Builders of model gliders and small powered aircraft need a slim servo: a position actuator that turns an output arm and so moves a control surface through a pushrod. It has to fit a thin wing, hold its angle against air loads and obey either a serial bus frame or an ordinary servo pulse. It works in a dry but dusty bay. A jammed surface must not burn it out within a minute. It shares its supply with a radio receiver, must not disturb it, and has to meet the EU rules on electromagnetic compatibility.

Customers already own trays, arms and receivers, so those interfaces are fixed. The servo drops into its tray from above and hangs by rubber grommets.

We are a maker of small mechanisms. We do plastic and rubber moulding, sheet work, machining, gear cutting and electronics assembly, and we buy castings, sintered parts, springs, motors, bearings and fasteners from the usual suppliers.

| Need | Target or limit |
|---|---|
| Stall torque at 6 V | 0.45 N m |
| Lasting torque | 0.15 N m |
| Speed at 6 V | 300°/s |
| Commanded travel | ±60° |
| Pushrod pull at stall | 4 kg, about 39 N |
| Supply | 4.8 to 6 V, 8 W at most |
| Free play at the output | 2° at most |
| Tray opening | 30.5 × 11.3 mm |
| Grommets | 4.6 mm necks, 37.2 mm apart |
| Depth below the mounting face | 21 mm at most |
| Height above it, with arm and screw | 18 mm at most |
| Mass without lead | 25 g at most |
| Output | 25-tooth spline, 5.9 mm across, M2.5 screw |
| Pushrod holes | 1.2 mm |
| Plug | three contacts at 2.54 mm, plus in the middle |
| Volume | 30,000 a year |
| Factory cost | €14 at most |

# The design

**Getting 0.45 N m out of a 9 mm room**

The tray leaves 8.8 to 9.2 mm between the side walls, and the depth limit leaves room for a motor about 18 mm long. A round 10 mm can does not go in. A flat-sided brushed one of 8 × 10 × 15 mm does, and it gives 2.5 mN m stalled and 29,000 rpm free at 6 V. A 20 mm can with its face at the same height would end 21.6 mm below the mounting face, over the 21 mm allowed. A brushless motor would run cooler, but it needs a three-phase bridge and rotor sensing, and €14 does not invite that.

I stand the motor upright, so that every mesh is a plain spur pair. Lying down, it would need a right-angle mesh, with one more source of play.

For the ratio I count on 0.67 efficiency through five greased meshes. With 333:1 the output gets 2.5 mN m × 333 × 0.67 = 0.56 N m, less 5% for the drop in lead and bridge: 0.53 N m. At 300°/s the motor turns at 16,600 rpm, well under its free speed, and the controller holds the speed there.

Four meshes would need 4.3:1 each. The case takes a sector of about 31 teeth, so the last pinion would have seven, with only 0.2 mm of steel round a 1.2 mm bore, under the highest load of the train. So there are five: 7:19, 8:28, 7:29, 9:27 and 11:31. All are module 0.3, our finest hob. The 25° pressure angle lets a seven-tooth pinion escape undercut with a profile shift of 0.42; at 20° it would need 0.59.

The last mesh carries 0.45 N m / 4.65 mm = 97 N. With all of it at the tip of one brass tooth, 0.62 mm thick at the root and 3.3 mm wide, 93 N act across the tooth and bending is 6 × 93 × 0.55 / (3.3 × 0.62²) = 242 MPa, against a yield of about 310. That settles the sector's width. At 0.53 N m it is 285 MPa, so fatigue under repeated stalls is to be tested. Wheels 2 to 4 are brass as well, pressed on steel pinions. Wheel 1 sees only 2.4 N and is moulded in acetal, which is also cheaper than cutting it.

**Stacking the train**

Gears 1 and 3 share one pin, and wheels 1 and 2 lie at the height of the output sector. If those two wheels had levels of their own, their faces alone would add 2.1 mm, and the servo would stand 19.5 mm above the mounting face. Wheel 2 is a bell: it passes over a tower of the deck that carries pin A above the motor's pinion. The output shaft has a 3.8 mm neck, into which wheel 4 reaches.

The pins are hardened, 0.975 and 1.175 mm thick, and held at both ends. Pin C takes 107 N from the sector and about 46 N from wheel 4. Held in the deck alone, it would see about 2,500 MPa at its root; held at both ends it sees under 1,000, which steel of 60 HRC bears.

**The shaft decides the width**

The upper bearing has to pass over the 5.9 mm spline, so its bore is 6 mm and its outside 10 mm. It goes into the top case from below. With a wall that our moulding shop can fill, about 0.6 mm beside the bearing, the top case becomes 11.3 mm wide. That is the opening's own width and would leave no clearance in the tray. So the lugs stand at the top case's seam, which keeps all of that width above the tray, and the middle case below them is 11.1 mm wide. A plain bush could be thinner, but it would rub under the full pull of the rod.

With the rod in the innermost hole, at 6.1 mm, a stall pulls 74 N at 6.7 mm above the upper bearing's middle. The bearings are 10.35 mm apart, so the lower one gets 48 N from the rod and up to 64 N from the mesh: 112 N, against 140 N at rest for a 4 × 8 × 3 mm bearing. The upper one can see 165 N. At 0.53 N m these grow to 132 and 194 N; the upper one's supplier has to confirm that for the 2.5 mm width.

The 4 kg pull sets the horn's reach: 0.45 N m / 39.2 N = 11.5 mm, so the outermost hole is at 11.3 mm.

Past the commanded travel, the sector's end teeth meet a post on the deck at ±84°. The push is about 99 N. Alone, the post would bend at some 190 MPa, too much for moist glass-filled nylon, so two cheeks of the top case hold its back.

**Case and processes**

The case is three mouldings in PA6-GF30, clamped by four 22 mm screws from below. In aluminium the same pieces would weigh about 9 g, not under 5, and the servo would pass 25 g. At 30,000 a year the moulds also let me form every bearing and pin seat without machining. The price is scatter: I allow ±0.04 mm on the seats, which may cost another round of mould correction. Pin seats are six-sided and 2% tight across the flats, so that their corners have room for what the flats give.

Horn, wheel 1 and the potentiometer's coupling are acetal mouldings. The metal gears are turned from bar and hobbed. The strain relief is moulded EPDM and the label is die cut.

**Electronics and wires**

A 5 kΩ potentiometer sits under the output, joined by an acetal cross coupling that is 0.05 mm tight on both blades. The 8.9 × 13 mm board lies beside the motor, in the room left under the potentiometer. Under the motor, board and component room would add 2.7 mm of depth for no gain. The board carries a controller, a 3.3 V regulator and a four-transistor bridge rated 5 A.

After 2 s of stall the controller cuts the drive to a third, so the 8 W drawn at stall falls to a ninth, about 0.9 W. The motor has a ring varistor against brush sparks. The flat lead leaves through the rubber relief, which the bottom cover squeezes by 0.3 mm. The potentiometer's wires are folded, so that the board can hang 12 mm outside the case.

**Assembly and service**

The lower bearing goes into the middle case first, then the output shaft with its upper bearing. Gear 4 slides into the neck, and pin C is pressed through it. Gear 1 slides in under wheel 4; then come pins A and B, gears 2 and 3, grease and the top case. From below follow the motor with its glue, the potentiometer, board, relief, cover and screws. Label and horn come last. For service the horn comes off and the four screws open the case at both ends, but the motor stays glued.

**Check against the brief**

- Stall torque: 0.53 N m by calculation, to be tested. It hangs on the grease: at a friction of 0.17 I estimate 0.44, just short, so it must keep to 0.12 or less.
- Lasting torque: to be tested for heat; about 0.6 W in the motor.
- Speed, commanded travel, bus and pulse input: to be tested. The gears allow 300°/s and ±60°, with stops at ±84°; the rest hangs on the controller's program, which is still to be written.
- Pushrod pull: 39.8 N in the outermost hole at the rated torque, so to be tested with it.
- Supply: just missed, and to be tested. The motor's 1.4 A less 5% is 1.33 A; with 10 mA for the electronics that is 8.04 W at 6 V, over the 8 W allowed, so the controller must cap the stall current.
- Free play: to be measured at the horn, since there is little to spare. It is about 1.2° nominal. Seats within ±0.055 mm would let it come near 2.1°, a miss; at the limit of ±0.04 mm it is 1.2 + 0.9 × 0.04 / 0.055 = 1.9°. At the opposite limit the last mesh has almost no play left, so the seats must be gauged.
- Tray opening: width met, with 0.1 mm free on each side of the middle case. Length to be tested: the case is 30 mm long, but the rubber relief stands 6 mm past its end, so the servo has to be tipped in, lead end first, with the relief bent.
- Grommets, spline, screw, rod holes and plug: met, with 4.6 mm holes 37.2 mm apart, 25 teeth 5.86 mm across, M2.5, 1.2 mm, and three contacts at 2.54 mm with plus in the middle.
- Depth: met, 17.8 mm of 21. Height: met, 17.4 mm of 18.
- Mass: met, about 22 g of 25.
- One-minute jam: to be tested, once the controller's program cuts the drive. Electromagnetic compatibility, and the receiver's supply during a stall: to be tested.
- Volume: not shown. Moulds and bar work suit it, but the machine hours have to be worked out.
- Cost: not costed, which must be done before release. The brushed motor, moulded seats and acetal first wheel serve it.

There is no overload clutch, so a hard knock on the surface can bend teeth. That stays open: a sector tooth yields at 0.45 × 310 / 242 = 0.58 N m, so the knock on it and on the stop post has to be worked out, and a clutch added if either fails. Nothing is sealed, so the servo must stay dry, and its life in dust is to be tested.

design.py (build123d, millimetres) builds the pieces and their assembly, and ends with product, the parts list, where each made piece names the folder of its shop programs. Its other words: bodies: what moves as one, the first standing still; joins: how the copies of a body hold; joints: a tree, each at 0 in the pose drawn; stops: copies that meet at the end of a range; couples: gears, screws, belts and cables; cables: drawn only; order: each copy with the way it comes from, and how far; show: about six seconds of the product at work; stands: false if it is held, hung or bolted down; mounted: what a wall, door or bench holds; carries: the load of its use; yearly: how many are made in a year; spec: the ratings, loads, sizes and flows of such a product; drives: what moves each axis; tools: tool points with their payload; tolerances: datums, sizes and fits that matter, by piece. Part 1 of 2:

FILE: design.py
"""Slim digital servo for radio-controlled models: 4.8 to 6 V, 0.45 N m, five spur meshes, bus or pulse input."""

import math
from typing import NamedTuple

from build123d import *


# Case. Its three pieces are drawn at the height at which they stand.
CASE_L, CASE_R = 30, 1.2
CASE_W = 11.3  # of the top case, above the tray: the least that leaves a wall beside the bearing that fills
MIDDLE_W = 11.1  # of the middle case at the seam, 10.8 at the base: it hangs in the tray's opening of 11.3
WALL = 0.8
DRAFT = 0.6
SLOPE = math.tan(math.radians(DRAFT))
PLAY = 0.05  # a side, between mouldings that slip together
LEAD_IN, BLEND = 0.2, 0.15
BELLY_Z, SCREW_SEAT_Z, BASE_SEAM_Z, SEAM_Z = 0.4, 0.7, 1.5, 17.8
BELLY_L = 23.6
SCREW_X, SCREW_Y = 4.05, 13.5
SCREW_D, SCREW_PITCH, SCREW_HEAD_D = 1.4, 0.45, 2.5
CASE_SCREW_L, POT_SCREW_L = 22, 4
SCREW_CLEAR_D, SCREW_PILOT_D, SCREW_BOSS_R = 1.45, 1.15, 1.5
CORNERS = [(sx * SCREW_X, sy * SCREW_Y) for sy in (-1, 1) for sx in (-1, 1)]

# Top case
LEDGE_Z, ROOF_Z, CROWN_Z, BOSS_Z = 25.3, 27.3, 28.2, 29
ROOF = [(-CASE_L / 2, LEDGE_Z), (-13.5, LEDGE_Z), (-11.2, ROOF_Z), (2.6, ROOF_Z), (3.4, CROWN_Z), (13.8, CROWN_Z), (CASE_L / 2, 27)]
CEILING = [(-CASE_L / 2, 24.4), (-13.1, 24.4), (-10.8, 26.4), (CASE_L / 2, 26.4)]
BOSS_D, BOSS_BORE = 8.2, 6.4
LUG_Z, LUG_T, LUG_W, LUG_SPAN, LUG_R = SEAM_Z, 1.8, 10.4, 42.4, 1  # at the seam, so that the top case stays above the tray
LUG_PITCH, LUG_HOLE_D, LUG_SLOT = 37.2, 4.6, 2.5
LUG_ROOT_R = 0.5
PAD_Y, PAD_L, PAD_W, PAD_Z, PAD_RIM = -6.25, 6.8, 10.5, 27.8, 0.4
LABEL_Z, LABEL_T, LABEL_GAP = 27.5, 0.25, 0.15
LABEL_W, LABEL_L, LABEL_R = PAD_W - 2 * (PAD_RIM + LABEL_GAP), PAD_L - 2 * (PAD_RIM + LABEL_GAP), 0.3

# Middle case
DECK_T = 1
LIP_H, LIP_T = 0.5, 0.6
POST_Y, POST_L, POST_W, POST_Z = 12.75, 1.4, 2.2, 21.5
POST_NOSE_W, POST_NOSE_L = 1.5, 0.55  # bevelled, so that the sector's end teeth land flat
POST_PLAY, CHEEK_Y = 0.02, 13.45  # two cheeks of the top case back the post over its height
TOWER_D, CHAMBER_Z = 4.7, 19.55  # carries pin A over the motor pinion
CRADLE_H, RIB_T, RIB_X = 3, 0.8, 3.55


class Gear(NamedTuple):
    """Involute spur teeth, 2.25 modules deep. 25 degrees keeps the small pinions free of undercut, and gives the brass wheels their root."""

    module: float
    teeth: int
    shift: float
    topping: float = 0  # off the tip radius, to leave a land of a quarter module
    backlash: float = 0.01
    pressure_angle: float = 25

    @property
    def pitch_r(self):
        return self.module * self.teeth / 2

    @property
    def tip_r(self):
        return self.pitch_r + self.module * (1 + self.shift) - self.topping

    @property
    def root_r(self):
        return self.pitch_r - self.module * (1.25 - self.shift)


# Gear train, 333:1, with 1.2 degrees of free play at the output once the wheels are pressed on. Each pair's shifts cancel, so the centres are the sums of the pitch radii.
MODULE = 0.3
WHEEL_BACKLASH = 0.05  # the wheels swell on their pinions, and the pins stand in moulded seats
MOTOR_PINION, WHEEL_1 = Gear(MODULE, 7, 0.42, 0.04), Gear(MODULE, 19, -0.42, backlash=WHEEL_BACKLASH)
PINION_1, WHEEL_2 = Gear(MODULE, 8, 0.35, 0.03), Gear(MODULE, 28, -0.35, backlash=WHEEL_BACKLASH)
PINION_2, WHEEL_3 = Gear(MODULE, 7, 0.42, 0.04), Gear(MODULE, 29, -0.42, backlash=WHEEL_BACKLASH)
PINION_3, WHEEL_4 = Gear(MODULE, 9, 0.4, 0.03), Gear(MODULE, 27, -0.4, backlash=0.04)  # closer, since its play shows at the horn
PINION_4, SECTOR = Gear(MODULE, 11, 0.2, 0.015, backlash=0.04), Gear(MODULE, 31, -0.2, backlash=0)  # all backlash comes off the steel
SPLINE, SPLINE_ROOT_R = Gear(0.22, 25, -0.1, 0.02, backlash=0, pressure_angle=30), 2.6

OUTPUT_Y = 8.5
PIN_C_Y = OUTPUT_Y - SECTOR.pitch_r - PINION_4.pitch_r
PIN_B_Y = PIN_C_Y - WHEEL_4.pitch_r - PINION_3.pitch_r
PIN_A_Y = PIN_B_Y - WHEEL_3.pitch_r - PINION_2.pitch_r
MOTOR_MESH_SWELL = 0.03  # wheel 1 and the motor's pinion grow as they are pressed on, so the motor stands further off
MOTOR_Y = PIN_B_Y - WHEEL_1.pitch_r - MOTOR_PINION.pitch_r - MOTOR_MESH_SWELL

PIN_A_D, PIN_D, PIN_TOP_Z = 1, 1.2, 27
PIN_A_L, PIN_B_L, PIN_C_L = 7, 10.4, 13
PIN_PLAY = 0.025  # in the gears' bores, which close a little as the wheels are pressed on; it comes off the pins
PIN_GRIP = 0.02  # of the pin's diameter, across the flats of the six-sided seats in the deck and in the top case
END_FLOAT = 0.1  # at each end of a gear
EDGE, BORE_EDGE = 0.1, 0.08  # chamfers on small turned pieces, and in the pinions' bores


class Stage(NamedTuple):
    """A compound gear. The pinion's teeth are turned down to a serrated seat, on which the wheel is pressed."""

    pinion: Gear
    wheel: Gear
    y: float
    bore: float
    wheel_z: float
    wheel_w: float
    pinion_w: float
    seat_l: float
    wheel_bore: float
    tight: float

    @property
    def seat_d(self):
        return self.wheel_bore + self.tight

    @property
    def length(self):
        return self.pinion_w + self.seat_l


GEAR_1 = Stage(PINION_1, WHEEL_1, PIN_B_Y, PIN_D, wheel_z=18.35, wheel_w=1, pinion_w=1.85, seat_l=1.05, wheel_bore=2.3, tight=0.1)
GEAR_2 = Stage(PINION_2, WHEEL_2, PIN_A_Y, PIN_A_D, wheel_z=19.8, wheel_w=1.1, pinion_w=1.8, seat_l=1.35, wheel_bore=2, tight=0.08)
GEAR_3 = Stage(PINION_3, WHEEL_3, PIN_B_Y, PIN_D, wheel_z=24.4, wheel_w=1.2, pinion_w=3.15, seat_l=1.25, wheel_bore=3, tight=0.08)
GEAR_4 = Stage(PINION_4, WHEEL_4, PIN_C_Y, PIN_D, wheel_z=21.6, wheel_w=2.4, pinion_w=3.6, seat_l=2.45, wheel_bore=3, tight=0.08)
HUB_D, HUB_H, HUB_CHAMFER = 6.4, 4.1, 0.5
HUB_BORE, HUB_DEPTH = 5.4, 2.8
PINION_1_TOP = GEAR_1.wheel_z + GEAR_1.wheel_w + GEAR_1.pinion_w
PINION_2_TOP = GEAR_2.wheel_z + HUB_H + GEAR_2.pinion_w
TOWER_Z = PINION_2_TOP - GEAR_2.length - END_FLOAT
PINION_3_Z = GEAR_3.wheel_z - GEAR_3.pinion_w
PINION_4_Z = GEAR_4.wheel_z - GEAR_4.pinion_w

# Output gear, from its foot upward
TANG_Z, TANG_D, TANG_T, FOOT_Z = 12.6, 3.6, 1.5, 13.7  # the tang drives the potentiometer
SECTOR_Z, SECTOR_W = 18, 3.3
SECTOR_TEETH, PLAIN_R, SECTOR_FILLET = 15, 3.75, 1
NECK_D, COLLAR_D, COLLAR_Z, SHOULDER_D = 3.8, 6.6, 24.3, 4.8
SPLINE_Z, SPLINE_TOP_Z, SPLINE_CHAMFER = 28.4, 32.2, 0.7
RUN_OUT_D, RUN_OUT_W = 5.1, 0.8  # groove under the spline, in which the broach ends and its chips fall off
HORN_SCREW_D, HORN_SCREW_PITCH, HORN_SCREW_L = 2.5, 0.45, 5
TAP_DEPTH, TAP_DRILL_DEPTH = 5, 6
TRAVEL = 84  # each way, until the sector's end teeth meet the post; the controller commands 60

# Ball bearings: bore, outside, width
UPPER_BEARING, UPPER_BEARING_Z = (6, 10, 2.5), 24.6
LOWER_BEARING, LOWER_BEARING_Z = (4, 8, 3), 14  # bears 140 N at rest; a stall with the rod in the innermost hole asks 112
UPPER_SEAT_D, LOWER_SEAT_D = UPPER_BEARING[1] - 0.03, LOWER_BEARING[1] - 0.05  # a light push, and a press
END_SHAKE = 0.1  # of the output, between the floors of the two seats
SEAT_PLACE = 0.04  # plus or minus, on the shafts' seats and the bearings' floors in both cases
JOURNAL_D, FOOT_D = (bore + 0.004 for bore, _, _ in (UPPER_BEARING, LOWER_BEARING))  # k5

# Horn
HORN_Z, HORN_T, HORN_R, HORN_TIP_W, HORN_ROOT_W = 33.3, 1.5, 13, 3.1, 6.6
HORN_HOLES, HORN_HOLE_D = (6.1, 8.7, 11.3), 1.2
HORN_HUB_D, HORN_HUB_Z, HORN_FLOOR = 7.8, 29.3, 0.9
RING_D, RING_BORE, RING_H = 7, 5.7, 0.9
HORN_GRIP = 0.02  # on each flank of the spline
HORN_ANGLE = -90 + 3 * 360 / SPLINE.teeth

MOTOR_D, MOTOR_FLATS, MOTOR_L, MOTOR_Z = 10, 8, 15, 16.25
MOTOR_NOSE_D, MOTOR_SHAFT_D = 3.1, 1
MOTOR_TAB_X, MOTOR_TAB_Y, MOTOR_TAB_Z, MOTOR_TAB_T = 3, -2, 2.5, 0.25
MOTOR_PINION_Z, MOTOR_PINION_W = 17.35, 2
KNURL_D, KNURL_L, KNURL_RIDGES = 1.06, 1.5, 10  # on the motor's shaft
PLATE_D, PLATE_H, PLATE_GROOVE, PLATE_GRIP = 5.4, 2.4, 1.4, 0.05  # drive plate between the tang and the potentiometer's blade
PLATE_Z = FOOT_Z - END_FLOAT - PLATE_H
POT_W, POT_H, POT_Z, POT_COLLAR_D, POT_COLLAR_H, POT_SHAFT_D = 7, 3.4, 10.2, 6.3, 0.7, 3
POT_EAR, POT_EAR_T = (2.6, 3.4), 1
POT_LUGS_X, POT_LUG_Y, POT_LUG_Z = (-2.2, -1, 0.2), 4.1, 7.3
BOARD_W, BOARD_L, BOARD_T, BOARD_R = 8.9, 13, 0.8, 0.5
BOARD_Y, BOARD_Z = 5.4, 3.1  # beside the motor
LEAD_PADS_Y, POT_PADS_Y, MOTOR_PADS_Y = 5.3, -5.4, -2.1  # from the board's middle
LEAD_PAD_PITCH, POT_PAD_PITCH, MOTOR_PAD_PITCH = 1.9, 1.6, 6.9
MOTOR_HOLE_D, LEAD_HOLE_D, POT_HOLE_D = 0.7, 0.8, 0.6
MOTOR_WIRE_D, POT_WIRE_D = 0.7, 0.55
LEDGES_Y = (1, OUTPUT_Y)

# Lead
LEAD_Z, WIRE_D = 5.3, 1.15
RELIEF_TIP_Y, RELIEF_TIP, RELIEF_ROOT, RELIEF_FLANGE = 21, (4.7, 2.3), (5.2, 3.6), (5.8, 5)
RELIEF_NECK, FLANGE_T = (4.5, 2.8), 0.8
RELIEF_SQUEEZE = 0.3  # by the cover's tongue, which so clamps the lead
PLUG_L, PLUG_W, PLUG_T, PLUG_PITCH = 14, 7.9, 2.6, 2.54

UP = (Align.CENTER, Align.CENTER, Align.MIN)
DOWN = (Align.CENTER, Align.CENTER, Align.MAX)


def level(z):
    return Plane.XY.offset(z)


def polar(r, degrees):
    return r * math.cos(math.radians(degrees)), r * math.sin(math.radians(degrees))


def drafted_block(width, length, radius, z0, z1, x=0, y=0, draft=DRAFT):
    """A rounded block of the given size at z0 that narrows toward z1."""
    lean = abs(z1 - z0) * math.tan(math.radians(draft))
    with BuildPart(mode=Mode.PRIVATE) as block:
        for z, less in ((z0, 0), (z1, lean)):
            with BuildSketch(level(z)), Locations((x, y)):
                RectangleRounded(width - 2 * less, length - 2 * less, radius - less)
        loft(ruled=True)
    return block.part


def drafted_round(d, z0, z1, x=0, y=0, draft=DRAFT):
    """A boss or core pin of diameter d at z0 that narrows toward z1."""
    height = abs(z1 - z0)
    plane = Plane((x, y, z0), z_dir=(0, 0, z1 - z0))
    return Solid.make_cone(d / 2, d / 2 - height * math.tan(math.radians(draft)), height, plane)


def turned(profile, x=0, y=0):
    """The solid that a profile of (radius, z) corners sweeps about an upright axis."""
    with BuildPart(mode=Mode.PRIVATE) as solid:
        with BuildSketch(Plane.XZ):
            Polygon(*profile, align=None)
        revolve(axis=Axis.Z)
    return solid.part.moved(Location((x, y, 0)))


def socket(d, z0, z1, x=0, y=0, lead_in=LEAD_IN):
    """A hole from its chamfered mouth at z0 to its floor at z1."""
    way = math.copysign(lead_in, z1 - z0)
    return turned([(0, z0), (d / 2 + lead_in, z0), (d / 2, z0 + way), (d / 2, z1), (0, z1)], x, y)


def seat_flats(bore):
    return (bore - PIN_PLAY) * (1 - PIN_GRIP)


def pin_seat(bore, z0, z1, y):
    """A six-sided seat for the pin of that bore. Its corners have room for what the flats give, so it grips without cracking."""
    flats = seat_flats(bore)
    with BuildPart(mode=Mode.PRIVATE) as seat:
        with BuildSketch(level(z0)), Locations((0, y)):
            RegularPolygon(flats / 2, 6, major_radius=False)
        extrude(amount=z1 - z0)
        add(turned([(0, z0), (flats / 2 + LEAD_IN, z0), (0, z0 + math.copysign(flats / 2 + LEAD_IN, z1 - z0))], y=y))
    return seat.part


def toothed(gear, root_r=None, tip_r=None):
    """The outline of a gear, with a tooth on +x. The roots are round."""
    root_r, tip_r = root_r or gear.root_r, tip_r or gear.tip_r
    pressure = math.radians(gear.pressure_angle)
    base_r = gear.pitch_r * math.cos(pressure)
    thickness = gear.module * (math.pi / 2 + 2 * gear.shift * math.tan(pressure)) - gear.backlash

    def half_angle(r):
        roll = math.acos(min(base_r / r, 1))
        return math.degrees(thickness / (2 * gear.pitch_r) + math.tan(pressure) - pressure - math.tan(roll) + roll)

    foot_r = root_r + gear.module / 4
    radii = [foot_r + (tip_r - foot_r) * k / 5 for k in range(6)]
    step = 360 / gear.teeth
    edges = []
    for middle in (k * step for k in range(gear.teeth)):
        rising = [Vector(polar(r, middle - half_angle(r))) for r in radii]
        falling = [Vector(polar(r, middle + half_angle(r))) for r in reversed(radii)]
        edges += [
            Edge.make_spline(rising),
            Edge.make_three_point_arc(rising[-1], polar(tip_r, middle), falling[0]),
            Edge.make_spline(falling),
            Edge.make_three_point_arc(falling[-1], polar(root_r, middle + step / 2), polar(foot_r, middle + step - half_angle(foot_r))),
        ]
    return Face(Wire(edges))


def teeth(gear, z0, z1, **radii):
    return Solid.extrude(toothed(gear, **radii).moved(Location((0, 0, z0))), (0, 0, z1 - z0))


# ---------------------------------------------------------------- case

BASE_LEAN = (SEAM_Z - BASE_SEAM_Z) * SLOPE
BASE_W, BASE_L = MIDDLE_W - 2 * BASE_LEAN, CASE_L - 2 * BASE_LEAN
ROOM_W, ROOM_L = BASE_W - 2 * WALL, BASE_L - 2 * WALL
GEAR_ROOM_W, GEAR_ROOM_L = CASE_W - 2 * WALL, CASE_L - 2 * WALL
TOP_BOSS_R = SCREW_BOSS_R - 0.1
BEARING_WAY_R = UPPER_BEARING[1] / 2 + 0.07
SEAT_TOP_Z = UPPER_BEARING_Z + UPPER_BEARING[2] + END_SHAKE
THRUST_A_Z, THRUST_B_Z, THRUST_C_Z = (z + END_FLOAT for z in (PINION_2_TOP, PINION_3_Z + GEAR_3.length, PINION_4_Z + GEAR_4.length))
REST_B_Z, REST_C_Z = PINION_1_TOP - GEAR_1.length - END_FLOAT, PINION_4_Z - END_FLOAT
NOTCH_Z = LEAD_Z + RELIEF_NECK[1] / 2


def post_cheeks():
    """A pad on the top case's end wall, slotted for the stop post"""
    foot_z, half = SEAM_Z + LIP_H + PLAY, POST_W / 2 + POST_PLAY
    side = [(half + 0.3, foot_z), (half - (foot_z + 0.3 - SEAM_Z) * SLOPE, foot_z + 0.3), (half - (POST_Z - SEAM_Z) * SLOPE, POST_Z + END_FLOAT)]
    with BuildPart(mode=Mode.PRIVATE) as cheeks:
        add(drafted_block(2 * SCREW_X, 2, 0.2, foot_z, ROOF_Z, y=CHEEK_Y + 1, draft=-DRAFT))
        with BuildSketch(Plane.XZ):
            Polygon(*side, *[(-x, z) for x, z in reversed(side)], align=None)
        extrude(amount=-CASE_L, mode=Mode.SUBTRACT)
    return cheeks.part


def bearing_way():
    """A funnel from the seam to the upper bearing's seat, whose floor touches the outer ring alone"""
    seat_r, relief_r = UPPER_SEAT_D / 2, UPPER_BEARING[1] / 2 - 0.5
    mouth_z, seat_z = SEAM_Z + 0.25, UPPER_BEARING_Z + EDGE
    with BuildPart(mode=Mode.PRIVATE) as way:
        # toward the gears, where the housing is thick, the seat's mouth has a full chamfer
        add(turned([(0, THRUST_C_Z), (seat_r + 0.4, THRUST_C_Z), (seat_r - 0.1, seat_z + 0.1), (0, seat_z + 0.1)], y=OUTPUT_Y))
        Box(GEAR_ROOM_W - 2 * LEAD_IN, 2 * OUTPUT_Y, BOSS_Z, align=UP, mode=Mode.INTERSECT)
        add(turned([(0, SEAM_Z), (BEARING_WAY_R + 0.1, SEAM_Z), (BEARING_WAY_R, mouth_z), (BEARING_WAY_R - (THRUST_C_Z - mouth_z) * SLOPE, THRUST_C_Z),
                    (seat_r, seat_z), (seat_r, SEAT_TOP_Z), (relief_r, SEAT_TOP_Z), (relief_r, SEAT_TOP_Z + 0.2), (BOSS_BORE / 2, SEAT_TOP_Z + 0.2),
                    (BOSS_BORE / 2, BOSS_Z), (0, BOSS_Z)], y=OUTPUT_Y))
    return way.part


def gear_room():
    """The inside of the top case, all of it drawn from below"""
    with BuildPart(mode=Mode.PRIVATE) as room:
        with BuildSketch(Plane.YZ):
            Polygon((-CASE_L / 2, SEAM_Z), (CASE_L / 2, SEAM_Z), *reversed(CEILING), align=None)
        extrude(amount=CASE_W, both=True)
        add(drafted_block(GEAR_ROOM_W, GEAR_ROOM_L, 0.4, SEAM_Z, ROOF_Z), mode=Mode.INTERSECT)
        # lead-in for the lip
        add(drafted_block(GEAR_ROOM_W + 2 * BLEND, GEAR_ROOM_L + 2 * BLEND, 0.6, SEAM_Z, SEAM_Z + 0.3, draft=35))
        # screw bosses, and the cheeks between two of them
        for x, y in CORNERS:
            add(drafted_round(2 * TOP_BOSS_R, SEAM_Z, ROOF_Z, x, y, draft=-DRAFT), mode=Mode.SUBTRACT)
        add(post_cheeks(), mode=Mode.SUBTRACT)
        # bearing housing, and the saddle in which pin C lies beside wheel 3
        with BuildSketch(level(THRUST_C_Z)):
            with Locations((0, OUTPUT_Y)):
                Circle(UPPER_BEARING[1] / 2 + WALL)
                Rectangle(CASE_W, CASE_L / 2, align=(Align.CENTER, Align.MIN))
            with Locations((0, PIN_C_Y - 0.3)):
                Rectangle(2.8, 2, align=(Align.CENTER, Align.MIN))
        extrude(amount=ROOF_Z - THRUST_C_Z, mode=Mode.SUBTRACT)
        # bosses for the pins; their ends take the gears' thrust
        for y, z in ((PIN_A_Y, THRUST_A_Z), (PIN_B_Y, THRUST_B_Z), (PIN_C_Y, THRUST_B_Z)):
            with Locations((0, y, z)):
                Cylinder(1.4, ROOF_Z - z, align=UP, mode=Mode.SUBTRACT)
        for gear, z in ((GEAR_2, THRUST_A_Z), (GEAR_3, THRUST_B_Z), (GEAR_4, THRUST_C_Z)):
            add(pin_seat(gear.bore, z, PIN_TOP_Z + PLAY, gear.y))
        add(bearing_way())
    return room.part


def pilot_holes():
    return [socket(SCREW_PILOT_D, SEAM_Z, SCREW_SEAT_Z + CASE_SCREW_L + 0.6, x, y, lead_in=0.15) for x, y in CORNERS]


def lug_blends():
    """The rounds between the lugs' top faces and the end walls."""
    top = LUG_Z + LUG_T
    with BuildPart(mode=Mode.PRIVATE) as blends:
        with BuildSketch(level(LUG_Z)):
            Rectangle(2 * CASE_W, LUG_SPAN)
        extrude(amount=LUG_T)
        add(drafted_block(CASE_W, CASE_L, CASE_R, LUG_Z, BOSS_Z))
        fillet(blends.faces().filter_by(Axis.Z).sort_by(Axis.Z)[1].inner_wires()[0].edges(), LUG_ROOT_R)
        with Locations((0, 0, top - LUG_ROOT_R)):
            Box(LUG_W - 4 * BLEND, CASE_L + 3 * LUG_ROOT_R, 3 * LUG_ROOT_R, align=UP, mode=Mode.INTERSECT)
    return blends.part


def lugs():
    """Both mounting lugs, as one plate through the case."""
    with BuildPart(mode=Mode.PRIVATE) as plate:
        with BuildSketch(level(LUG_Z)) as outline:
            RectangleRounded(LUG_W, LUG_SPAN, LUG_R)
            with GridLocations(0, LUG_PITCH, 1, 2):
                Circle(LUG_HOLE_D / 2, mode=Mode.SUBTRACT)
            with GridLocations(0, LUG_SPAN, 1, 2):
                Rectangle(LUG_SLOT, LUG_SPAN - LUG_PITCH, mode=Mode.SUBTRACT)
            fillet(outline.vertices().filter_by(lambda v: abs(abs(v.X) - LUG_SLOT / 2) < 0.01), 0.2)
        extrude(amount=LUG_T)
        fillet(plate.edges().group_by(Axis.Z)[-1], BLEND)
    return plate.part


def make_top_case():
    """All seats are moulded to size. On each side of the bearing a strip of the wall is only 0.6 thick; it fills from the full wall beside it."""
    with BuildPart() as case:
        # roof line, run across the drafted walls
        with BuildSketch(Plane.YZ) as side:
            Polygon((-CASE_L / 2, LUG_Z), (CASE_L / 2, LUG_Z), *reversed(ROOF), align=None)
            fillet(side.vertices().filter_by(lambda v: abs(v.X) < CASE_L / 2), 0.6)
        extrude(amount=CASE_W, both=True)
        add(drafted_block(CASE_W, CASE_L, CASE_R, LUG_Z, BOSS_Z), mode=Mode.INTERSECT)
        walls = case.faces().filter_by(lambda f: abs(f.normal_at().Z) < 0.1)
        fillet(walls.edges().filter_by(lambda e: e.bounding_box().min.Z > LEDGE_Z - 1), 0.25)
        add([lugs(), lug_blends()])
        # pad and recess for the label
        with BuildSketch(level(PAD_Z)), Locations((0, PAD_Y)):
            RectangleRounded(PAD_W, PAD_L, PAD_RIM)
        extrude(amount=-1)
        # low crowns over pins B and C, and the boss round the output
        for y, d, z in ((PIN_B_Y, 3.8, LABEL_Z), (PIN_C_Y, 2.2, ROOF_Z + 0.3)):
            with Locations((0, y, z)):
                Cylinder(d / 2, 1, align=DOWN)
        add(turned([(0, ROOF_Z), (BOSS_D / 2, ROOF_Z), (BOSS_D / 2, BOSS_Z - 0.2), (BOSS_D / 2 - 0.2, BOSS_Z), (0, BOSS_Z)], y=OUTPUT_Y))
        with BuildSketch(level(LABEL_Z)), Locations((0, PAD_Y)):
            RectangleRounded(PAD_W - 2 * PAD_RIM, PAD_L - 2 * PAD_RIM, 0.2)
        extrude(amount=1, mode=Mode.SUBTRACT)
        add([gear_room(), *pilot_holes()], mode=Mode.SUBTRACT)
    return case.part


def motor_outline(play=0):
    with BuildSketch(mode=Mode.PRIVATE) as outline:
        Circle(MOTOR_D / 2 + play)
        Rectangle(MOTOR_FLATS + 2 * play, 2 * MOTOR_D, mode=Mode.INTERSECT)
    return outline.sketch


def motor_room():
    """The inside of the middle case, all of it drawn from below"""
    under_deck = SEAM_Z - DECK_T
    with BuildPart(mode=Mode.PRIVATE) as room:
        add(drafted_block(ROOM_W, ROOM_L, 0.4, BASE_SEAM_Z, under_deck))
        for x, y in CORNERS:
            add(drafted_round(2 * SCREW_BOSS_R, BASE_SEAM_Z, under_deck, x, y, draft=-DRAFT), mode=Mode.SUBTRACT)
        # cradle that holds the motor by its flats
        with Locations((0, MOTOR_Y, under_deck)):
            Cylinder(MOTOR_D / 2 + WALL, CRADLE_H, align=DOWN, mode=Mode.SUBTRACT)
        with BuildSketch(level(MOTOR_Z)), Locations((0, MOTOR_Y)):
            add(motor_outline(PLAY))
        extrude(amount=-CRADLE_H)
        add(socket(MOTOR_NOSE_D + 0.02, MOTOR_Z, CHAMBER_Z, y=MOTOR_Y))
        # housing of the lower bearing, with the boss for pin C
        housing_z = LOWER_BEARING_Z - 0.9
        add(drafted_round(LOWER_BEARING[1] + 2, under_deck, housing_z, y=OUTPUT_Y), mode=Mode.SUBTRACT)
        add(drafted_block(2 * CASE_W, CASE_L / 2, 0.4, under_deck, housing_z, y=OUTPUT_Y + CASE_L / 4), mode=Mode.SUBTRACT)
        add(drafted_block(3, 4, 1.4, under_deck, housing_z, y=PIN_C_Y + 0.5), mode=Mode.SUBTRACT)
        # under it the sleeve round the drive plate, tied to both walls, and the boss for the potentiometer's screw
        add(drafted_round(POT_COLLAR_D + 2, housing_z, POT_Z, y=OUTPUT_Y), mode=Mode.SUBTRACT)
        add(drafted_block(CASE_W, 4, 0.4, under_deck, POT_Z, y=OUTPUT_Y), mode=Mode.SUBTRACT)
        add(drafted_block(6, 6, 1.2, under_deck, POT_Z, POT_EAR[0] + 1.4, POT_EAR[1] + 1.4), mode=Mode.SUBTRACT)
        sleeve_r = POT_COLLAR_D / 2 + PLAY
        add(turned([(0, POT_Z), (sleeve_r + LEAD_IN, POT_Z), (sleeve_r, POT_Z + LEAD_IN), (sleeve_r - 0.04, LOWER_BEARING_Z), (0, LOWER_BEARING_Z)], y=OUTPUT_Y))
        add(socket(SCREW_PILOT_D, POT_Z, SEAM_Z, *POT_EAR, lead_in=0.15))
        # ribs: they guide the potentiometer, and the board stops on their ends; the longest pair keeps it off the motor
        ribs = [*((y, BOARD_Z + BOARD_T) for y in LEDGES_Y), (BOARD_Y - BOARD_L / 2 - RIB_T / 2 - PLAY, BOARD_Z - 0.4)]
        for y, z in ribs:
            for side in (-1, 1):
                add(drafted_block(3, RIB_T + 0.25, 0.3, under_deck, z, side * (RIB_X + 1.5), y), mode=Mode.SUBTRACT)
    return room.part


def lead_notch(play=0):
    """The notch in the end wall, open to the base."""
    top, mouth = RELIEF_NECK[0] / 2 - play, RELIEF_NECK[0] / 2 + (NOTCH_Z - BASE_SEAM_Z) * SLOPE - play
    with BuildPart(mode=Mode.PRIVATE) as notch:
        with BuildSketch(Plane.XZ.offset(-CASE_L / 2)):
            Polygon((-mouth, BASE_SEAM_Z), (mouth, BASE_SEAM_Z), (top, NOTCH_Z), (-top, NOTCH_Z), align=None)
        extrude(amount=CASE_L / 2 - SCREW_Y + 1)
    return notch.part


def screw_ways():
    """The corner holes widen toward the deck as the case does, so that the wall beside them is even."""
    return [drafted_round(SCREW_CLEAR_D, BASE_SEAM_Z, SEAM_Z, x, y, draft=-DRAFT) for x, y in CORNERS]


def deck_sockets():
    """Seats of the three pins and of the lower bearing, all cored from above; each has a floor to press against."""
    seat_r, seat_top = LOWER_SEAT_D / 2, LOWER_BEARING_Z + LOWER_BEARING[2]
    return [
        pin_seat(PIN_A_D, TOWER_Z, PIN_TOP_Z - PIN_A_L, PIN_A_Y),
        pin_seat(PIN_D, REST_B_Z, PIN_TOP_Z - PIN_B_L, PIN_B_Y),
        pin_seat(PIN_D, REST_C_Z, PIN_TOP_Z - PIN_C_L, PIN_C_Y),
        turned([(0, LOWER_BEARING_Z), (seat_r, LOWER_BEARING_Z), (seat_r, seat_top - EDGE), (seat_r + LEAD_IN, SEAM_Z), (0, SEAM_Z)], y=OUTPUT_Y),
    ]


def make_middle_case():
    with BuildPart() as case:
        add(drafted_block(MIDDLE_W, CASE_L, CASE_R, SEAM_Z, BASE_SEAM_Z))
        # lip that locates the top case; it steps round the screws and breaks off beside the output gear
        with BuildSketch(level(SEAM_Z)):
            for inset, mode in ((PLAY, Mode.ADD), (PLAY + LIP_T, Mode.SUBTRACT)):
                with BuildSketch(mode=Mode.PRIVATE) as rim:
                    Rectangle(GEAR_ROOM_W - 2 * inset, GEAR_ROOM_L - 2 * inset)
                    with Locations(CORNERS):
                        Circle(TOP_BOSS_R + inset, mode=Mode.SUBTRACT)
                add(rim.sketch, mode=mode)
            with Locations((0, OUTPUT_Y)):
                Circle(BEARING_WAY_R, mode=Mode.SUBTRACT)
        extrude(amount=LIP_H)
        # stop post, tower of pin A, thrust bosses of pins B and C
        with BuildSketch(level(SEAM_Z)), Locations((0, POST_Y)):
            half = [(POST_NOSE_W / 2, 0), (POST_W / 2, POST_NOSE_L), (POST_W / 2, POST_L)]
            Polygon(*half, *[(-x, y) for x, y in reversed(half)], align=None)
        extrude(amount=POST_Z - SEAM_Z, taper=DRAFT)
        chamfer(case.edges().group_by(Axis.Z)[-1], BLEND)
        add(turned([(0, SEAM_Z), (TOWER_D / 2, SEAM_Z), (TOWER_D / 2 - 0.1, TOWER_Z - 0.6), (TOWER_D / 2 - 0.4, TOWER_Z - 0.3),
                    (1.3, TOWER_Z - 0.3), (1.3, TOWER_Z), (0, TOWER_Z)], y=PIN_A_Y))
        for y, z in ((PIN_B_Y, REST_B_Z), (PIN_C_Y, REST_C_Z)):
            with Locations((0, y, z)):
                Cylinder(1.3, DECK_T, align=DOWN)
        add([motor_room(), lead_notch(), *screw_ways(), *deck_sockets()], mode=Mode.SUBTRACT)
    return case.part


def make_bottom_cover():
    lip_x, lip_y = ROOM_W / 2 - PLAY - WALL / 2, SCREW_Y - SCREW_BOSS_R - 0.3
    with BuildPart() as cover:
        with BuildSketch(level(SCREW_SEAT_Z)):
            RectangleRounded(BASE_W, BASE_L, CASE_R - BASE_LEAN)
        extrude(amount=BASE_SEAM_Z - SCREW_SEAT_Z)
        fillet(cover.edges().group_by(Axis.Z)[0], BLEND)
        with Locations([(x, y, SCREW_SEAT_Z) for x, y in CORNERS]):
            Cylinder(SCREW_CLEAR_D / 2, WALL, align=UP, mode=Mode.SUBTRACT)
        # belly between the screw heads, hollow inside for the motor's end and the board's parts
        with BuildSketch(Plane.YZ):
            Polygon((-BELLY_L / 2, BELLY_Z), (BELLY_L / 2, BELLY_Z), (BELLY_L / 2 + 0.3, SCREW_SEAT_Z), (BELLY_L / 2 + 0.3, BASE_SEAM_Z),
                    (-BELLY_L / 2 - 0.3, BASE_SEAM_Z), (-BELLY_L / 2 - 0.3, SCREW_SEAT_Z), align=None)
        extrude(amount=BASE_W / 2, both=True)
        with BuildSketch(level(BELLY_Z + WALL)):
            RectangleRounded(2 * lip_x - WALL, 2 * lip_y - 1, 0.5)
            with Locations((0, MOTOR_Y)):
                add(motor_outline(2 * PLAY))
        extrude(amount=1, mode=Mode.SUBTRACT)
        # lips under the board's long edges and behind the motor, and the four posts that press the board against the ribs
        with BuildSketch(level(BASE_SEAM_Z)):
            with Locations([(side * lip_x, MOTOR_TAB_Y) for side in (-1, 1)]):
                Rectangle(WALL, lip_y - MOTOR_TAB_Y, align=(Align.CENTER, Align.MIN))
            with Locations((0, PLAY - ROOM_L / 2)):
                Rectangle(4, WALL, align=(Align.CENTER, Align.MIN))
        extrude(amount=0.7)
        chamfer(cover.edges().group_by(Axis.Z)[-1].filter_by(lambda e: abs(e.center().X) > lip_x + 0.1 or e.center().Y < 2 * PLAY - ROOM_L / 2), LEAD_IN)
        with BuildSketch(level(BASE_SEAM_Z)), Locations([(side * (lip_x - 0.1), y) for side in (-1, 1) for y in LEDGES_Y]):
            Rectangle(WALL - 0.2, 1.6)
        extrude(amount=BOARD_Z - BASE_SEAM_Z)
        # tongue that shuts the notch and squeezes the strain relief
        with BuildSketch(level(BASE_SEAM_Z)), Locations((0, (BASE_L - WALL) / 2)):
            Rectangle(RELIEF_NECK[0] - 2 * PLAY, WALL)
        extrude(amount=LEAD_Z - RELIEF_NECK[1] / 2 + RELIEF_SQUEEZE - BASE_SEAM_Z)
    return cover.part


def make_label():
    with BuildPart() as label:
        with BuildSketch():
            RectangleRounded(LABEL_W, LABEL_L, LABEL_R)
        extrude(amount=LABEL_T)
    return label.part


RELIEF_OUT_Y = CASE_L / 2 - (SEAM_Z - LEAD_Z - RELIEF_FLANGE[1] / 2) * SLOPE
RELIEF_IN_Y = ROOM_L / 2 - (LEAD_Z + RELIEF_FLANGE[1] / 2 - BASE_SEAM_Z) * SLOPE


def lead_way():
    """The strain relief's passage for the flat lead."""
    with BuildPart(mode=Mode.PRIVATE) as way:
        with BuildSketch(level(RELIEF_IN_Y - FLANGE_T)):
            SlotOverall(3 * WIRE_D, WIRE_D)
        extrude(amount=RELIEF_TIP_Y - RELIEF_IN_Y + FLANGE_T)
    return way.part


def make_strain_relief():
    """Its z is the way the lead runs."""
    with BuildPart() as relief:
        for (width, height), z0, z1 in (((RELIEF_NECK[0], RELIEF_NECK[1] + 1.4), RELIEF_IN_Y - FLANGE_T, RELIEF_IN_Y),
                                        (RELIEF_NECK, RELIEF_IN_Y, RELIEF_OUT_Y), (RELIEF_FLANGE, RELIEF_OUT_Y, RELIEF_OUT_Y + FLANGE_T)):
            with BuildSketch(level(z0)):
                RectangleRounded(width, height, 0.4)
            extrude(amount=z1 - z0)
        for size, z in ((RELIEF_ROOT, RELIEF_OUT_Y + FLANGE_T), (RELIEF_TIP, RELIEF_TIP_Y)):
            with BuildSketch(level(z)):
                RectangleRounded(*size, 0.8)
        loft(ruled=True)
        add(lead_way(), mode=Mode.SUBTRACT)
    return relief.part


# ---------------------------------------------------------------- gears


def pinion_blank(gear, bore, length):
    """Teeth from z = 0, where they are chamfered to slide into mesh; the bore has a lead-in at each end."""
    with BuildPart(mode=Mode.PRIVATE) as blank:
        add(teeth(gear, 0, length))
        add(turned([(gear.tip_r - BLEND, 0), (gear.tip_r + BLEND, 0), (gear.tip_r + BLEND, 2 * BLEND)]), mode=Mode.SUBTRACT)
        add([socket(bore, z, length / 2, lead_in=BORE_EDGE) for z in (0, length)], mode=Mode.SUBTRACT)
    return blank.part


def pinion(stage):
    """Full teeth from z = 0, then the serrated seat with its chamfer."""
    tip, seat = stage.pinion.tip_r + EDGE, stage.seat_d / 2
    with BuildPart() as gear:
        add(pinion_blank(stage.pinion, stage.bore, stage.length))
        add(turned([(seat, stage.pinion_w), (tip, stage.pinion_w), (tip, stage.length), (seat - EDGE / 2, stage.length), (seat, stage.length - EDGE)]), mode=Mode.SUBTRACT)
    return gear.part


def wheel_bore(stage, z0, z1):
    """Chamfered where the pinion enters, at z1."""
    return socket(stage.wheel_bore, z1, z0, lead_in=EDGE)


def wheel(stage):
    with BuildPart() as gear:
        add(teeth(stage.wheel, 0, stage.wheel_w))
        add(wheel_bore(stage, 0, stage.wheel_w), mode=Mode.SUBTRACT)
    return gear.part


def make_pinion_1():
    return pinion(GEAR_1)


def make_pinion_2():
    return pinion(GEAR_2)


def make_pinion_3():
    return pinion(GEAR_3)


def make_pinion_4():
    return pinion(GEAR_4)


def make_wheel_1():
    return wheel(GEAR_1)


def make_wheel_2():
    """A bell: the hub passes over the tower of pin A."""
    with BuildPart() as gear:
        Cylinder(HUB_D / 2, HUB_H, align=UP)
        chamfer(gear.edges().sort_by(Axis.Z)[-1], HUB_CHAMFER)
        add(teeth(WHEEL_2, 0, GEAR_2.wheel_w))
        Cylinder(HUB_BORE / 2, HUB_DEPTH, align=UP, mode=Mode.SUBTRACT)
        add(wheel_bore(GEAR_2, 0, HUB_H), mode=Mode.SUBTRACT)
    return gear.part


def make_wheel_3():
    return wheel(GEAR_3)


def make_wheel_4():
    return wheel(GEAR_4)


def make_motor_pinion():
    with BuildPart() as gear:
        add(pinion_blank(MOTOR_PINION, MOTOR_SHAFT_D, MOTOR_PINION_W))
    return gear.part


SECTOR_ANGLE = SECTOR_TEETH * 180 / SECTOR.teeth  # from the middle tooth to the gap behind the last one
FILLET_ANGLE = SECTOR_ANGLE + math.degrees(math.asin(SECTOR_FILLET / (PLAIN_R + SECTOR_FILLET)))
TAP_DRILL_D = HORN_SCREW_D - HORN_SCREW_PITCH


def make_output_gear():
    """The middle tooth of the sector is on +x."""
    foot, seat, spline = FOOT_D / 2, JOURNAL_D / 2, SPLINE.tip_r
    sector_top, shoulder_z, run_out_z = SECTOR_Z + SECTOR_W, LOWER_BEARING_Z + LOWER_BEARING[2], SPLINE_Z - RUN_OUT_W
    with BuildPart() as gear:
        # spline
        add(teeth(SPLINE, SPLINE_Z, SPLINE_TOP_Z, root_r=SPLINE_ROOT_R))
        add(turned([(spline - SPLINE_CHAMFER, SPLINE_TOP_Z), (spline + 1, SPLINE_TOP_Z - SPLINE_CHAMFER - 1), (spline + 1, SPLINE_TOP_Z)]), mode=Mode.SUBTRACT)
        # sector: the back is cut away to pass the stop post
        with BuildSketch(level(SECTOR_Z)):
            add(toothed(SECTOR))
            with BuildSketch(mode=Mode.PRIVATE) as back:
                with BuildLine():
                    CenterArc((0, 0), PLAIN_R + SECTOR_FILLET, FILLET_ANGLE, 360 - 2 * FILLET_ANGLE)
                SlotArc(back.pending_edges[0], 2 * SECTOR_FILLET)
            add(back.sketch, mode=Mode.SUBTRACT)
        extrude(amount=SECTOR_W)
        # foot, neck, collar, bearing seat and run-out groove
        add(turned([(0, TANG_Z), (TANG_D / 2, TANG_Z), (TANG_D / 2, FOOT_Z), (foot, LOWER_BEARING_Z), (foot, shoulder_z), (SHOULDER_D / 2, shoulder_z),
                    (SHOULDER_D / 2, sector_top), (NECK_D / 2, sector_top), (NECK_D / 2, COLLAR_Z), (COLLAR_D / 2, COLLAR_Z), (COLLAR_D / 2, UPPER_BEARING_Z),
                    (seat, UPPER_BEARING_Z), (seat, run_out_z - 2 * LEAD_IN), (seat - LEAD_IN, run_out_z), (RUN_OUT_D / 2, run_out_z), (RUN_OUT_D / 2, SPLINE_Z), (0, SPLINE_Z)]))
        # M2.5 for the horn screw
        drilled = SPLINE_TOP_Z - TAP_DRILL_DEPTH
        add(socket(HORN_SCREW_D, SPLINE_TOP_Z, SPLINE_TOP_Z - TAP_DEPTH), mode=Mode.SUBTRACT)
        add(turned([(0, drilled - 0.3 * TAP_DRILL_D), (TAP_DRILL_D / 2, drilled), (TAP_DRILL_D / 2, SPLINE_TOP_Z), (0, SPLINE_TOP_Z)]), mode=Mode.SUBTRACT)
        # flats of the tang
        with Locations((0, 0, TANG_Z)), GridLocations(0, TANG_T + TANG_D, 1, 2):
            Box(TANG_D, TANG_D, FOOT_Z - TANG_Z, align=UP, mode=Mode.SUBTRACT)
    return gear.part


def plate_grooves():
    """The drive plate's upper groove, along x, and its lower one, along y."""
    half, lead_in = (TANG_T - PLATE_GRIP) / 2, 0.3
    side = [(half + lead_in, 0), (half, lead_in), (half, PLATE_GROOVE)]
    grooves = []
    for plane in (Plane((0, 0, PLATE_H), x_dir=(0, 1, 0), z_dir=(-1, 0, 0)), Plane.XZ):
        with BuildPart(mode=Mode.PRIVATE) as groove:
            with BuildSketch(plane):
                Polygon(*side, *[(-x, z) for x, z in reversed(side)], align=None)
            extrude(amount=PLATE_D, both=True)
        grooves.append(groove.part)
    return grooves


def make_drive_plate():
    """A cross coupling. Its jaws spring shut on the tang and on the blade, so it has no play, and slide along them to take up an offset"""
    with BuildPart() as plate:
        Cylinder(PLATE_D / 2, PLATE_H, align=UP)
        add(plate_grooves(), mode=Mode.SUBTRACT)
    return plate.part


def horn_socket():
    with BuildPart(mode=Mode.PRIVATE) as room:
        add(teeth(SPLINE._replace(backlash=2 * HORN_GRIP), HORN_HUB_Z, SPLINE_TOP_Z, root_r=SPLINE_ROOT_R + 0.05, tip_r=SPLINE.tip_r + 0.02))
        with Locations((0, 0, HORN_HUB_Z)):
            Cone(SPLINE.tip_r + 0.1, SPLINE_ROOT_R - 0.05, 0.4, align=UP)
    return room.part


def make_horn():
    with BuildPart() as horn:
        with BuildSketch(level(HORN_Z)) as arms:
            with PolarLocations(0, 4):
                Polygon((0, -HORN_ROOT_W / 2), (HORN_R, -HORN_TIP_W / 2), (HORN_R, HORN_TIP_W / 2), (0, HORN_ROOT_W / 2), align=None)
            fillet(arms.vertices().filter_by(lambda v: math.hypot(v.X, v.Y) < HORN_HOLES[0]), 1.2)
            fillet(arms.vertices().filter_by(lambda v: math.hypot(v.X, v.Y) > HORN_R), 1.5)
            for r in HORN_HOLES:
                with PolarLocations(r, 4):
                    Circle(HORN_HOLE_D / 2, mode=Mode.SUBTRACT)
        extrude(amount=-HORN_T)
        fillet(horn.faces().sort_by(Axis.Z)[-1].outer_wire().edges(), BLEND)
        add(drafted_round(HORN_HUB_D, HORN_Z - HORN_T, HORN_HUB_Z))
        # ring round the screw head, and its four gussets
        with Locations((0, 0, HORN_Z)):
            Cylinder(RING_D / 2, RING_H, align=UP)
        for k in range(4):
            with BuildSketch(Plane.XZ.rotated((0, 0, 45 + 90 * k))):
                Polygon((RING_BORE / 2, HORN_Z), (RING_D / 2 + 0.7, HORN_Z), (RING_BORE / 2, HORN_Z + RING_H), align=None)
            extrude(amount=0.25, both=True)
        with Locations((0, 0, SPLINE_TOP_Z + HORN_FLOOR)):
            Cylinder(RING_BORE / 2, 2 * RING_H, align=UP, mode=Mode.SUBTRACT)
            Cylinder(HORN_SCREW_D / 2 + 0.1, HORN_FLOOR, align=DOWN, mode=Mode.SUBTRACT)
        add(horn_socket(), mode=Mode.SUBTRACT)
    return horn.part


# ---------------------------------------------------------------- board and bought parts

MOTOR_PADS = [(side * MOTOR_PAD_PITCH / 2, MOTOR_PADS_Y) for side in (-1, 1)]
POT_PADS = [(k * POT_PAD_PITCH, POT_PADS_Y) for k in (-1, 0, 1)]
LEAD_PADS = [(k * LEAD_PAD_PITCH, LEAD_PADS_Y) for k in (-1, 0, 1)]


def make_board():
    with BuildPart() as board:
        with BuildSketch():
            RectangleRounded(BOARD_W, BOARD_L, BOARD_R)
            for places, d in ((MOTOR_PADS, MOTOR_HOLE_D), (POT_PADS, POT_HOLE_D), (LEAD_PADS, LEAD_HOLE_D)):
                with Locations(places):
                    Circle(d / 2, mode=Mode.SUBTRACT)
        extrude(amount=BOARD_T)
    return board.part


def make_motor():
    """Front face at z = 0."""
    with BuildPart() as motor:
        with BuildSketch():
            add(motor_outline())
        extrude(amount=-MOTOR_L)
        chamfer(motor.edges().group_by(Axis.Z)[-1], 0.3)
        Cylinder(MOTOR_NOSE_D / 2, 0.8, align=UP)
        # solder tabs, out of the side of the end cap
        with Locations([(side * MOTOR_TAB_X, MOTOR_TAB_Y - MOTOR_Y - 0.6, MOTOR_TAB_Z - MOTOR_Z) for side in (-1, 1)]):
            Box(0.9, 2, MOTOR_TAB_T, align=DOWN)
        with Locations((0, 0, -MOTOR_L + 1)):
            Cylinder(MOTOR_SHAFT_D / 2 + 0.02, MOTOR_L, align=UP, mode=Mode.SUBTRACT)
    return motor.part


def make_motor_shaft():
    tip = MOTOR_PINION_Z + MOTOR_PINION_W - MOTOR_Z
    with BuildPart() as shaft:
        with Locations((0, 0, tip)):
            Cylinder(MOTOR_SHAFT_D / 2, tip + MOTOR_L - 1, align=DOWN)
        chamfer(shaft.edges().sort_by(Axis.Z)[-1], EDGE)
        # straight knurl, which bites into the pinion
        with BuildSketch(level(tip - 3 * EDGE)):
            with PolarLocations(MOTOR_SHAFT_D / 2, KNURL_RIDGES):
                Rectangle(2 * EDGE, EDGE)
            Circle(KNURL_D / 2, mode=Mode.INTERSECT)
        extrude(amount=-KNURL_L)
    return shaft.part


def make_potentiometer():
    """Mounting face at z = 0."""
    ear = (POT_EAR[0], POT_EAR[1] - OUTPUT_Y)
    with BuildPart() as pot:
        with BuildSketch():
            RectangleRounded(POT_W, POT_W, 0.6)
        extrude(amount=-POT_H)
        with BuildSketch(), Locations(ear):
            Circle(1.3)
            with Locations((-0.2, 0)):
                Rectangle(2.2, 2.5, align=(Align.CENTER, Align.MIN))
            Circle(SCREW_CLEAR_D / 2, mode=Mode.SUBTRACT)
        extrude(amount=-POT_EAR_T)
        Cylinder(POT_COLLAR_D / 2, POT_COLLAR_H, align=UP)
        with Locations([(x, POT_LUG_Y - OUTPUT_Y, POT_LUG_Z - POT_Z) for x in POT_LUGS_X]):
            Box(0.7, 2, 0.3, align=(Align.CENTER, Align.MIN, Align.CENTER))
        with Locations((0, 0, 1 - POT_H)):
            Cylinder(POT_SHAFT_D / 2 + 0.02, 2 * POT_H, align=UP, mode=Mode.SUBTRACT)
    return pot.part


def make_potentiometer_shaft():
    """Its blade is as thick and as long as the output's tang, and stands across it."""
    blade_l = FOOT_Z - TANG_Z
    top = PLATE_Z - END_FLOAT + blade_l - POT_Z
    with BuildPart() as shaft:
        with Locations((0, 0, 1 - POT_H)):
            Cylinder(POT_SHAFT_D / 2, top + POT_H - 1, align=UP)
        with Locations((0, 0, top)), GridLocations(TANG_T + POT_SHAFT_D, 0, 2, 1):
            Box(POT_SHAFT_D, POT_SHAFT_D, blade_l, align=DOWN, mode=Mode.SUBTRACT)
        chamfer(shaft.edges().group_by(Axis.Z)[-1], EDGE)
    return shaft.part


def inner_ring(bore, _, width):
    with BuildPart() as ring:
        Cylinder(bore / 2 + 0.45, width, align=UP)
        Cylinder(bore / 2, width, align=UP, mode=Mode.SUBTRACT)
        chamfer(ring.edges().filter_by(GeomType.CIRCLE).group_by(SortBy.RADIUS)[0], EDGE)
    return ring.part

def outer_ring(bore, outside, width):
    """With its two shields."""
    with BuildPart() as ring:
        Cylinder(outside / 2, width, align=UP)
        chamfer(ring.edges().filter_by(GeomType.CIRCLE), EDGE)
        with Locations((0, 0, 0), (0, 0, width)):
            Cylinder(outside / 2 - 0.5, 0.4, mode=Mode.SUBTRACT)
        Cylinder(bore / 2 + 0.5, width, align=UP, mode=Mode.SUBTRACT)
    return ring.part


def dowel(bore, length):
    with BuildPart() as pin:
        Cylinder((bore - PIN_PLAY) / 2, length, align=UP)
        chamfer(pin.edges().filter_by(GeomType.CIRCLE), EDGE)
    return pin.part


def cross_screw(d, length, head_d, head_h):
    """Pan head with a cross recess; it bears on z = 0."""
    with BuildPart() as screw:
        Cylinder(head_d / 2, head_h, align=UP)
        fillet(screw.edges().sort_by(Axis.Z)[-1], head_h / 2)
        Cylinder(d / 2, length, align=DOWN)
        chamfer(screw.edges().sort_by(Axis.Z)[0], d / 8)
        for plane in (Plane.XZ, Plane.YZ):
            with BuildSketch(plane):
                Polygon((-0.38 * head_d, head_h), (-0.1 * head_d, 0.2 * head_h), (0.1 * head_d, 0.2 * head_h), (0.38 * head_d, head_h), align=None)
            extrude(amount=0.11 * head_d, both=True, mode=Mode.SUBTRACT)
        with Locations((0, 0, head_h)):
            Cone(0.08 * head_d, 0.28 * head_d, 0.8 * head_h, align=DOWN, mode=Mode.SUBTRACT)
    return screw.part


def make_plug():
    """The wires enter at y = 0."""
    with BuildPart() as plug:
        Box(PLUG_W, PLUG_L, PLUG_T, align=(Align.CENTER, Align.MIN, Align.MIN))
        # key rib on the signal side
        with Locations((PLUG_W / 2, PLUG_L, PLUG_T)):
            Box(0.9, 9, 0.7, align=(Align.MIN, Align.MAX, Align.MAX))
        with GridLocations(PLUG_PITCH, 0, 3, 1):
            with Locations((0, 0, PLUG_T / 2)):
                Box(1.7, 6, 1.7, mode=Mode.SUBTRACT)
            with Locations((0, PLUG_L, PLUG_T / 2)):
                Box(0.9, 12, 0.9, mode=Mode.SUBTRACT)
            with Locations((0, 6, PLUG_T)):
                Box(1.5, 2.5, 0.8, mode=Mode.SUBTRACT)
    return plug.part


def upright(y, z, turn=0):
    return Location((0, y, z), (0, 0, turn))


def inverted(y, z, turn=0):
    return upright(y, z, turn) * Location((0, 0, 0), (180, 0, 0))


def gap_toward(gear, degrees):
    return degrees + 180 / gear.teeth


PLUG_Y = 60


def wire(d, colour, way):
    return {"d": d, "finish": f"{colour} plastic", "through": [["frame", point, heading] for point, heading in way]}


def lead_wire(k, colour):
    """One core of the flat lead; k counts from the middle one toward +x."""
    x = k * WIRE_D
    way = [
        ((k * LEAD_PAD_PITCH, BOARD_Y + LEAD_PADS_Y, BOARD_Z + BOARD_T + WIRE_D / 2), (-0.6 * k, 1, 0.65)),
        ((x, RELIEF_IN_Y - FLANGE_T / 2, LEAD_Z), (0, 1, 0)),
        ((x, RELIEF_TIP_Y, LEAD_Z), (0, 1, 0)),
        ((x - 0.6, 36, 2.8), (0, 1, -0.18)),
        ((x - 0.6, PLUG_Y - 8, PLUG_T / 2 - 0.4), (0, 1, 0)),
        ((k * PLUG_PITCH, PLUG_Y + 2.5, PLUG_T / 2), (0, 1, 0)),
    ]
    return wire(WIRE_D, colour, way)


def pot_wire(x, pad, colour):
    """It folds up between motor and potentiometer, and lets the board hang 12 outside the case"""
    r, top_z = 1.7, 12.6
    up_y, down_y = POT_LUG_Y - r, POT_LUG_Y - 3 * r
    way = [
        ((x, POT_LUG_Y, POT_LUG_Z), (0, -1, 0)),
        ((x, up_y, POT_LUG_Z + r), (0, 0, 1)),
        ((x, up_y, top_z - r), (0, 0, 1)),
        ((x, up_y - r, top_z), (0, -1, 0)),
        ((x, down_y, top_z - r), (0, 0, -1)),
        ((x, down_y, POT_LUG_Z + 1), (0, 0, -1)),
        ((pad[0], BOARD_Y + pad[1], BOARD_Z + BOARD_T), (0, 0, -1)),
    ]
    return wire(POT_WIRE_D, colour, way)


def motor_wire(pad, colour):
    """An arch from the motor's tab to the board"""
    x, y = pad[0], BOARD_Y + pad[1]
    tab_x = math.copysign(MOTOR_TAB_X, x)
    r, bend_z = (y - MOTOR_TAB_Y) / 2, 5.5
    way = [
        ((tab_x, MOTOR_TAB_Y, MOTOR_TAB_Z), (0, 0, 1)),
        ((tab_x, MOTOR_TAB_Y, bend_z), (0, 0, 1)),
        ((tab_x, y - r, bend_z + r), (0, 1, 0)),
        ((x, y, bend_z), (0, 0, -1)),
        ((x, y, BOARD_Z + BOARD_T), (0, 0, -1)),
    ]
    return wire(MOTOR_WIRE_D, colour, way)


if __name__ == "__main__":
    case_screw = cross_screw(SCREW_D, CASE_SCREW_L, SCREW_HEAD_D, SCREW_SEAT_Z)
    assembly = Compound(children=[
        Location() * make_middle_case(),  # Middle case-1
        Location() * make_top_case(),  # Top case-1
        Location() * make_bottom_cover(),  # Bottom cover-1
        *[Location((x, y, SCREW_SEAT_Z), (180, 0, 0)) * case_screw for x, y in CORNERS],  # Case screw
        upright(PAD_Y, LABEL_Z) * make_label(),  # Label-1
        Location((0, 0, LEAD_Z), (-90, 0, 0)) * make_strain_relief(),  # Strain relief-1
        upright(PLUG_Y, 0) * make_plug(),  # Plug-1
        Location((0, BOARD_Y, BOARD_Z + BOARD_T), (0, 180, 0)) * make_board(),  # Board-1
        upright(MOTOR_Y, MOTOR_Z) * make_motor(),  # Motor-1
        upright(MOTOR_Y, MOTOR_Z) * make_motor_shaft(),  # Motor shaft-1
        inverted(MOTOR_Y, MOTOR_PINION_Z + MOTOR_PINION_W, gap_toward(MOTOR_PINION, 90)) * make_motor_pinion(),  # Motor pinion-1
        upright(OUTPUT_Y, POT_Z) * make_potentiometer(),  # Potentiometer-1
        upright(OUTPUT_Y, POT_Z, -90) * make_potentiometer_shaft(),  # Potentiometer shaft-1
        upright(OUTPUT_Y, PLATE_Z, -90) * make_drive_plate(),  # Drive plate-1
        Location((*POT_EAR, POT_Z - POT_EAR_T), (180, 0, 0)) * cross_screw(SCREW_D, POT_SCREW_L, SCREW_HEAD_D, SCREW_SEAT_Z),  # Potentiometer screw-1
        upright(PIN_A_Y, PIN_TOP_Z - PIN_A_L) * dowel(PIN_A_D, PIN_A_L),  # Pin A-1
        upright(PIN_B_Y, PIN_TOP_Z - PIN_B_L) * dowel(PIN_D, PIN_B_L),  # Pin B-1
        upright(PIN_C_Y, PIN_TOP_Z - PIN_C_L) * dowel(PIN_D, PIN_C_L),  # Pin C-1
        upright(PIN_B_Y, GEAR_1.wheel_z, -90) * make_wheel_1(),  # Wheel 1-1
        inverted(PIN_B_Y, PINION_1_TOP, gap_toward(PINION_1, -90)) * make_pinion_1(),  # Pinion 1-1
        upright(PIN_A_Y, GEAR_2.wheel_z, 90) * make_wheel_2(),  # Wheel 2-1
        inverted(PIN_A_Y, PINION_2_TOP, gap_toward(PINION_2, 90)) * make_pinion_2(),  # Pinion 2-1
        inverted(PIN_B_Y, GEAR_3.wheel_z + GEAR_3.wheel_w, -90) * make_wheel_3(),  # Wheel 3-1
        upright(PIN_B_Y, PINION_3_Z, gap_toward(PINION_3, 90)) * make_pinion_3(),  # Pinion 3-1
        inverted(PIN_C_Y, GEAR_4.wheel_z + GEAR_4.wheel_w, -90) * make_wheel_4(),  # Wheel 4-1
        upright(PIN_C_Y, PINION_4_Z, gap_toward(PINION_4, 90)) * make_pinion_4(),  # Pinion 4-1
        upright(OUTPUT_Y, 0, -90) * make_output_gear(),  # Output gear-1
        upright(OUTPUT_Y, LOWER_BEARING_Z) * outer_ring(*LOWER_BEARING),  # Lower bearing outer ring-1
        upright(OUTPUT_Y, LOWER_BEARING_Z) * inner_ring(*LOWER_BEARING),  # Lower bearing inner ring-1
        upright(OUTPUT_Y, UPPER_BEARING_Z) * outer_ring(*UPPER_BEARING),  # Upper bearing outer ring-1
        upright(OUTPUT_Y, UPPER_BEARING_Z) * inner_ring(*UPPER_BEARING),  # Upper bearing inner ring-1
        upright(OUTPUT_Y, 0, HORN_ANGLE) * make_horn(),  # Horn-1
        upright(OUTPUT_Y, SPLINE_TOP_Z + HORN_FLOOR, 20) * cross_screw(HORN_SCREW_D, HORN_SCREW_L, 5, 2.1),  # Horn screw-1
    ])


def moulded(folder, material="PA6-GF30", finish="#26282b plastic"):
    return {"folder": folder, "material": material, "finish": finish}


def brass(folder):
    return {"folder": folder, "material": "brass C360", "finish": "brass"}


def steel(folder):
    return {"folder": folder, "material": "alloy steel 42CrMo4", "finish": "steel"}


def hard_pin(bore, length):
    return {"bought": f"hardened and ground steel pin {bore - PIN_PLAY:g} x {length}, within 0.003, 60 HRC", "material": "bearing steel 100Cr6", "finish": "steel"}


def tapping_screw(length):
    thread = {"male": True, "d": SCREW_D, "pitch": -SCREW_PITCH, "from": [0, 0, 0], "to": [0, 0, -length]}
    return {"bought": f"thread-forming screw for plastics {SCREW_D} x {length}, low pan head, cross recess", "material": "steel", "finish": "blackened steel", "threads": [thread]}


def hinge(name, y, **more):
    return {"name": name, "type": "hinge", "on": "frame", "moves": name, "at": [0, y, SEAM_Z], "axis": [0, 0, 1], **more}


def mesh(follows, drive, small, large, between):
    return {"follows": follows, "drive": drive, "ratio": -large.teeth / small.teeth, "between": between}
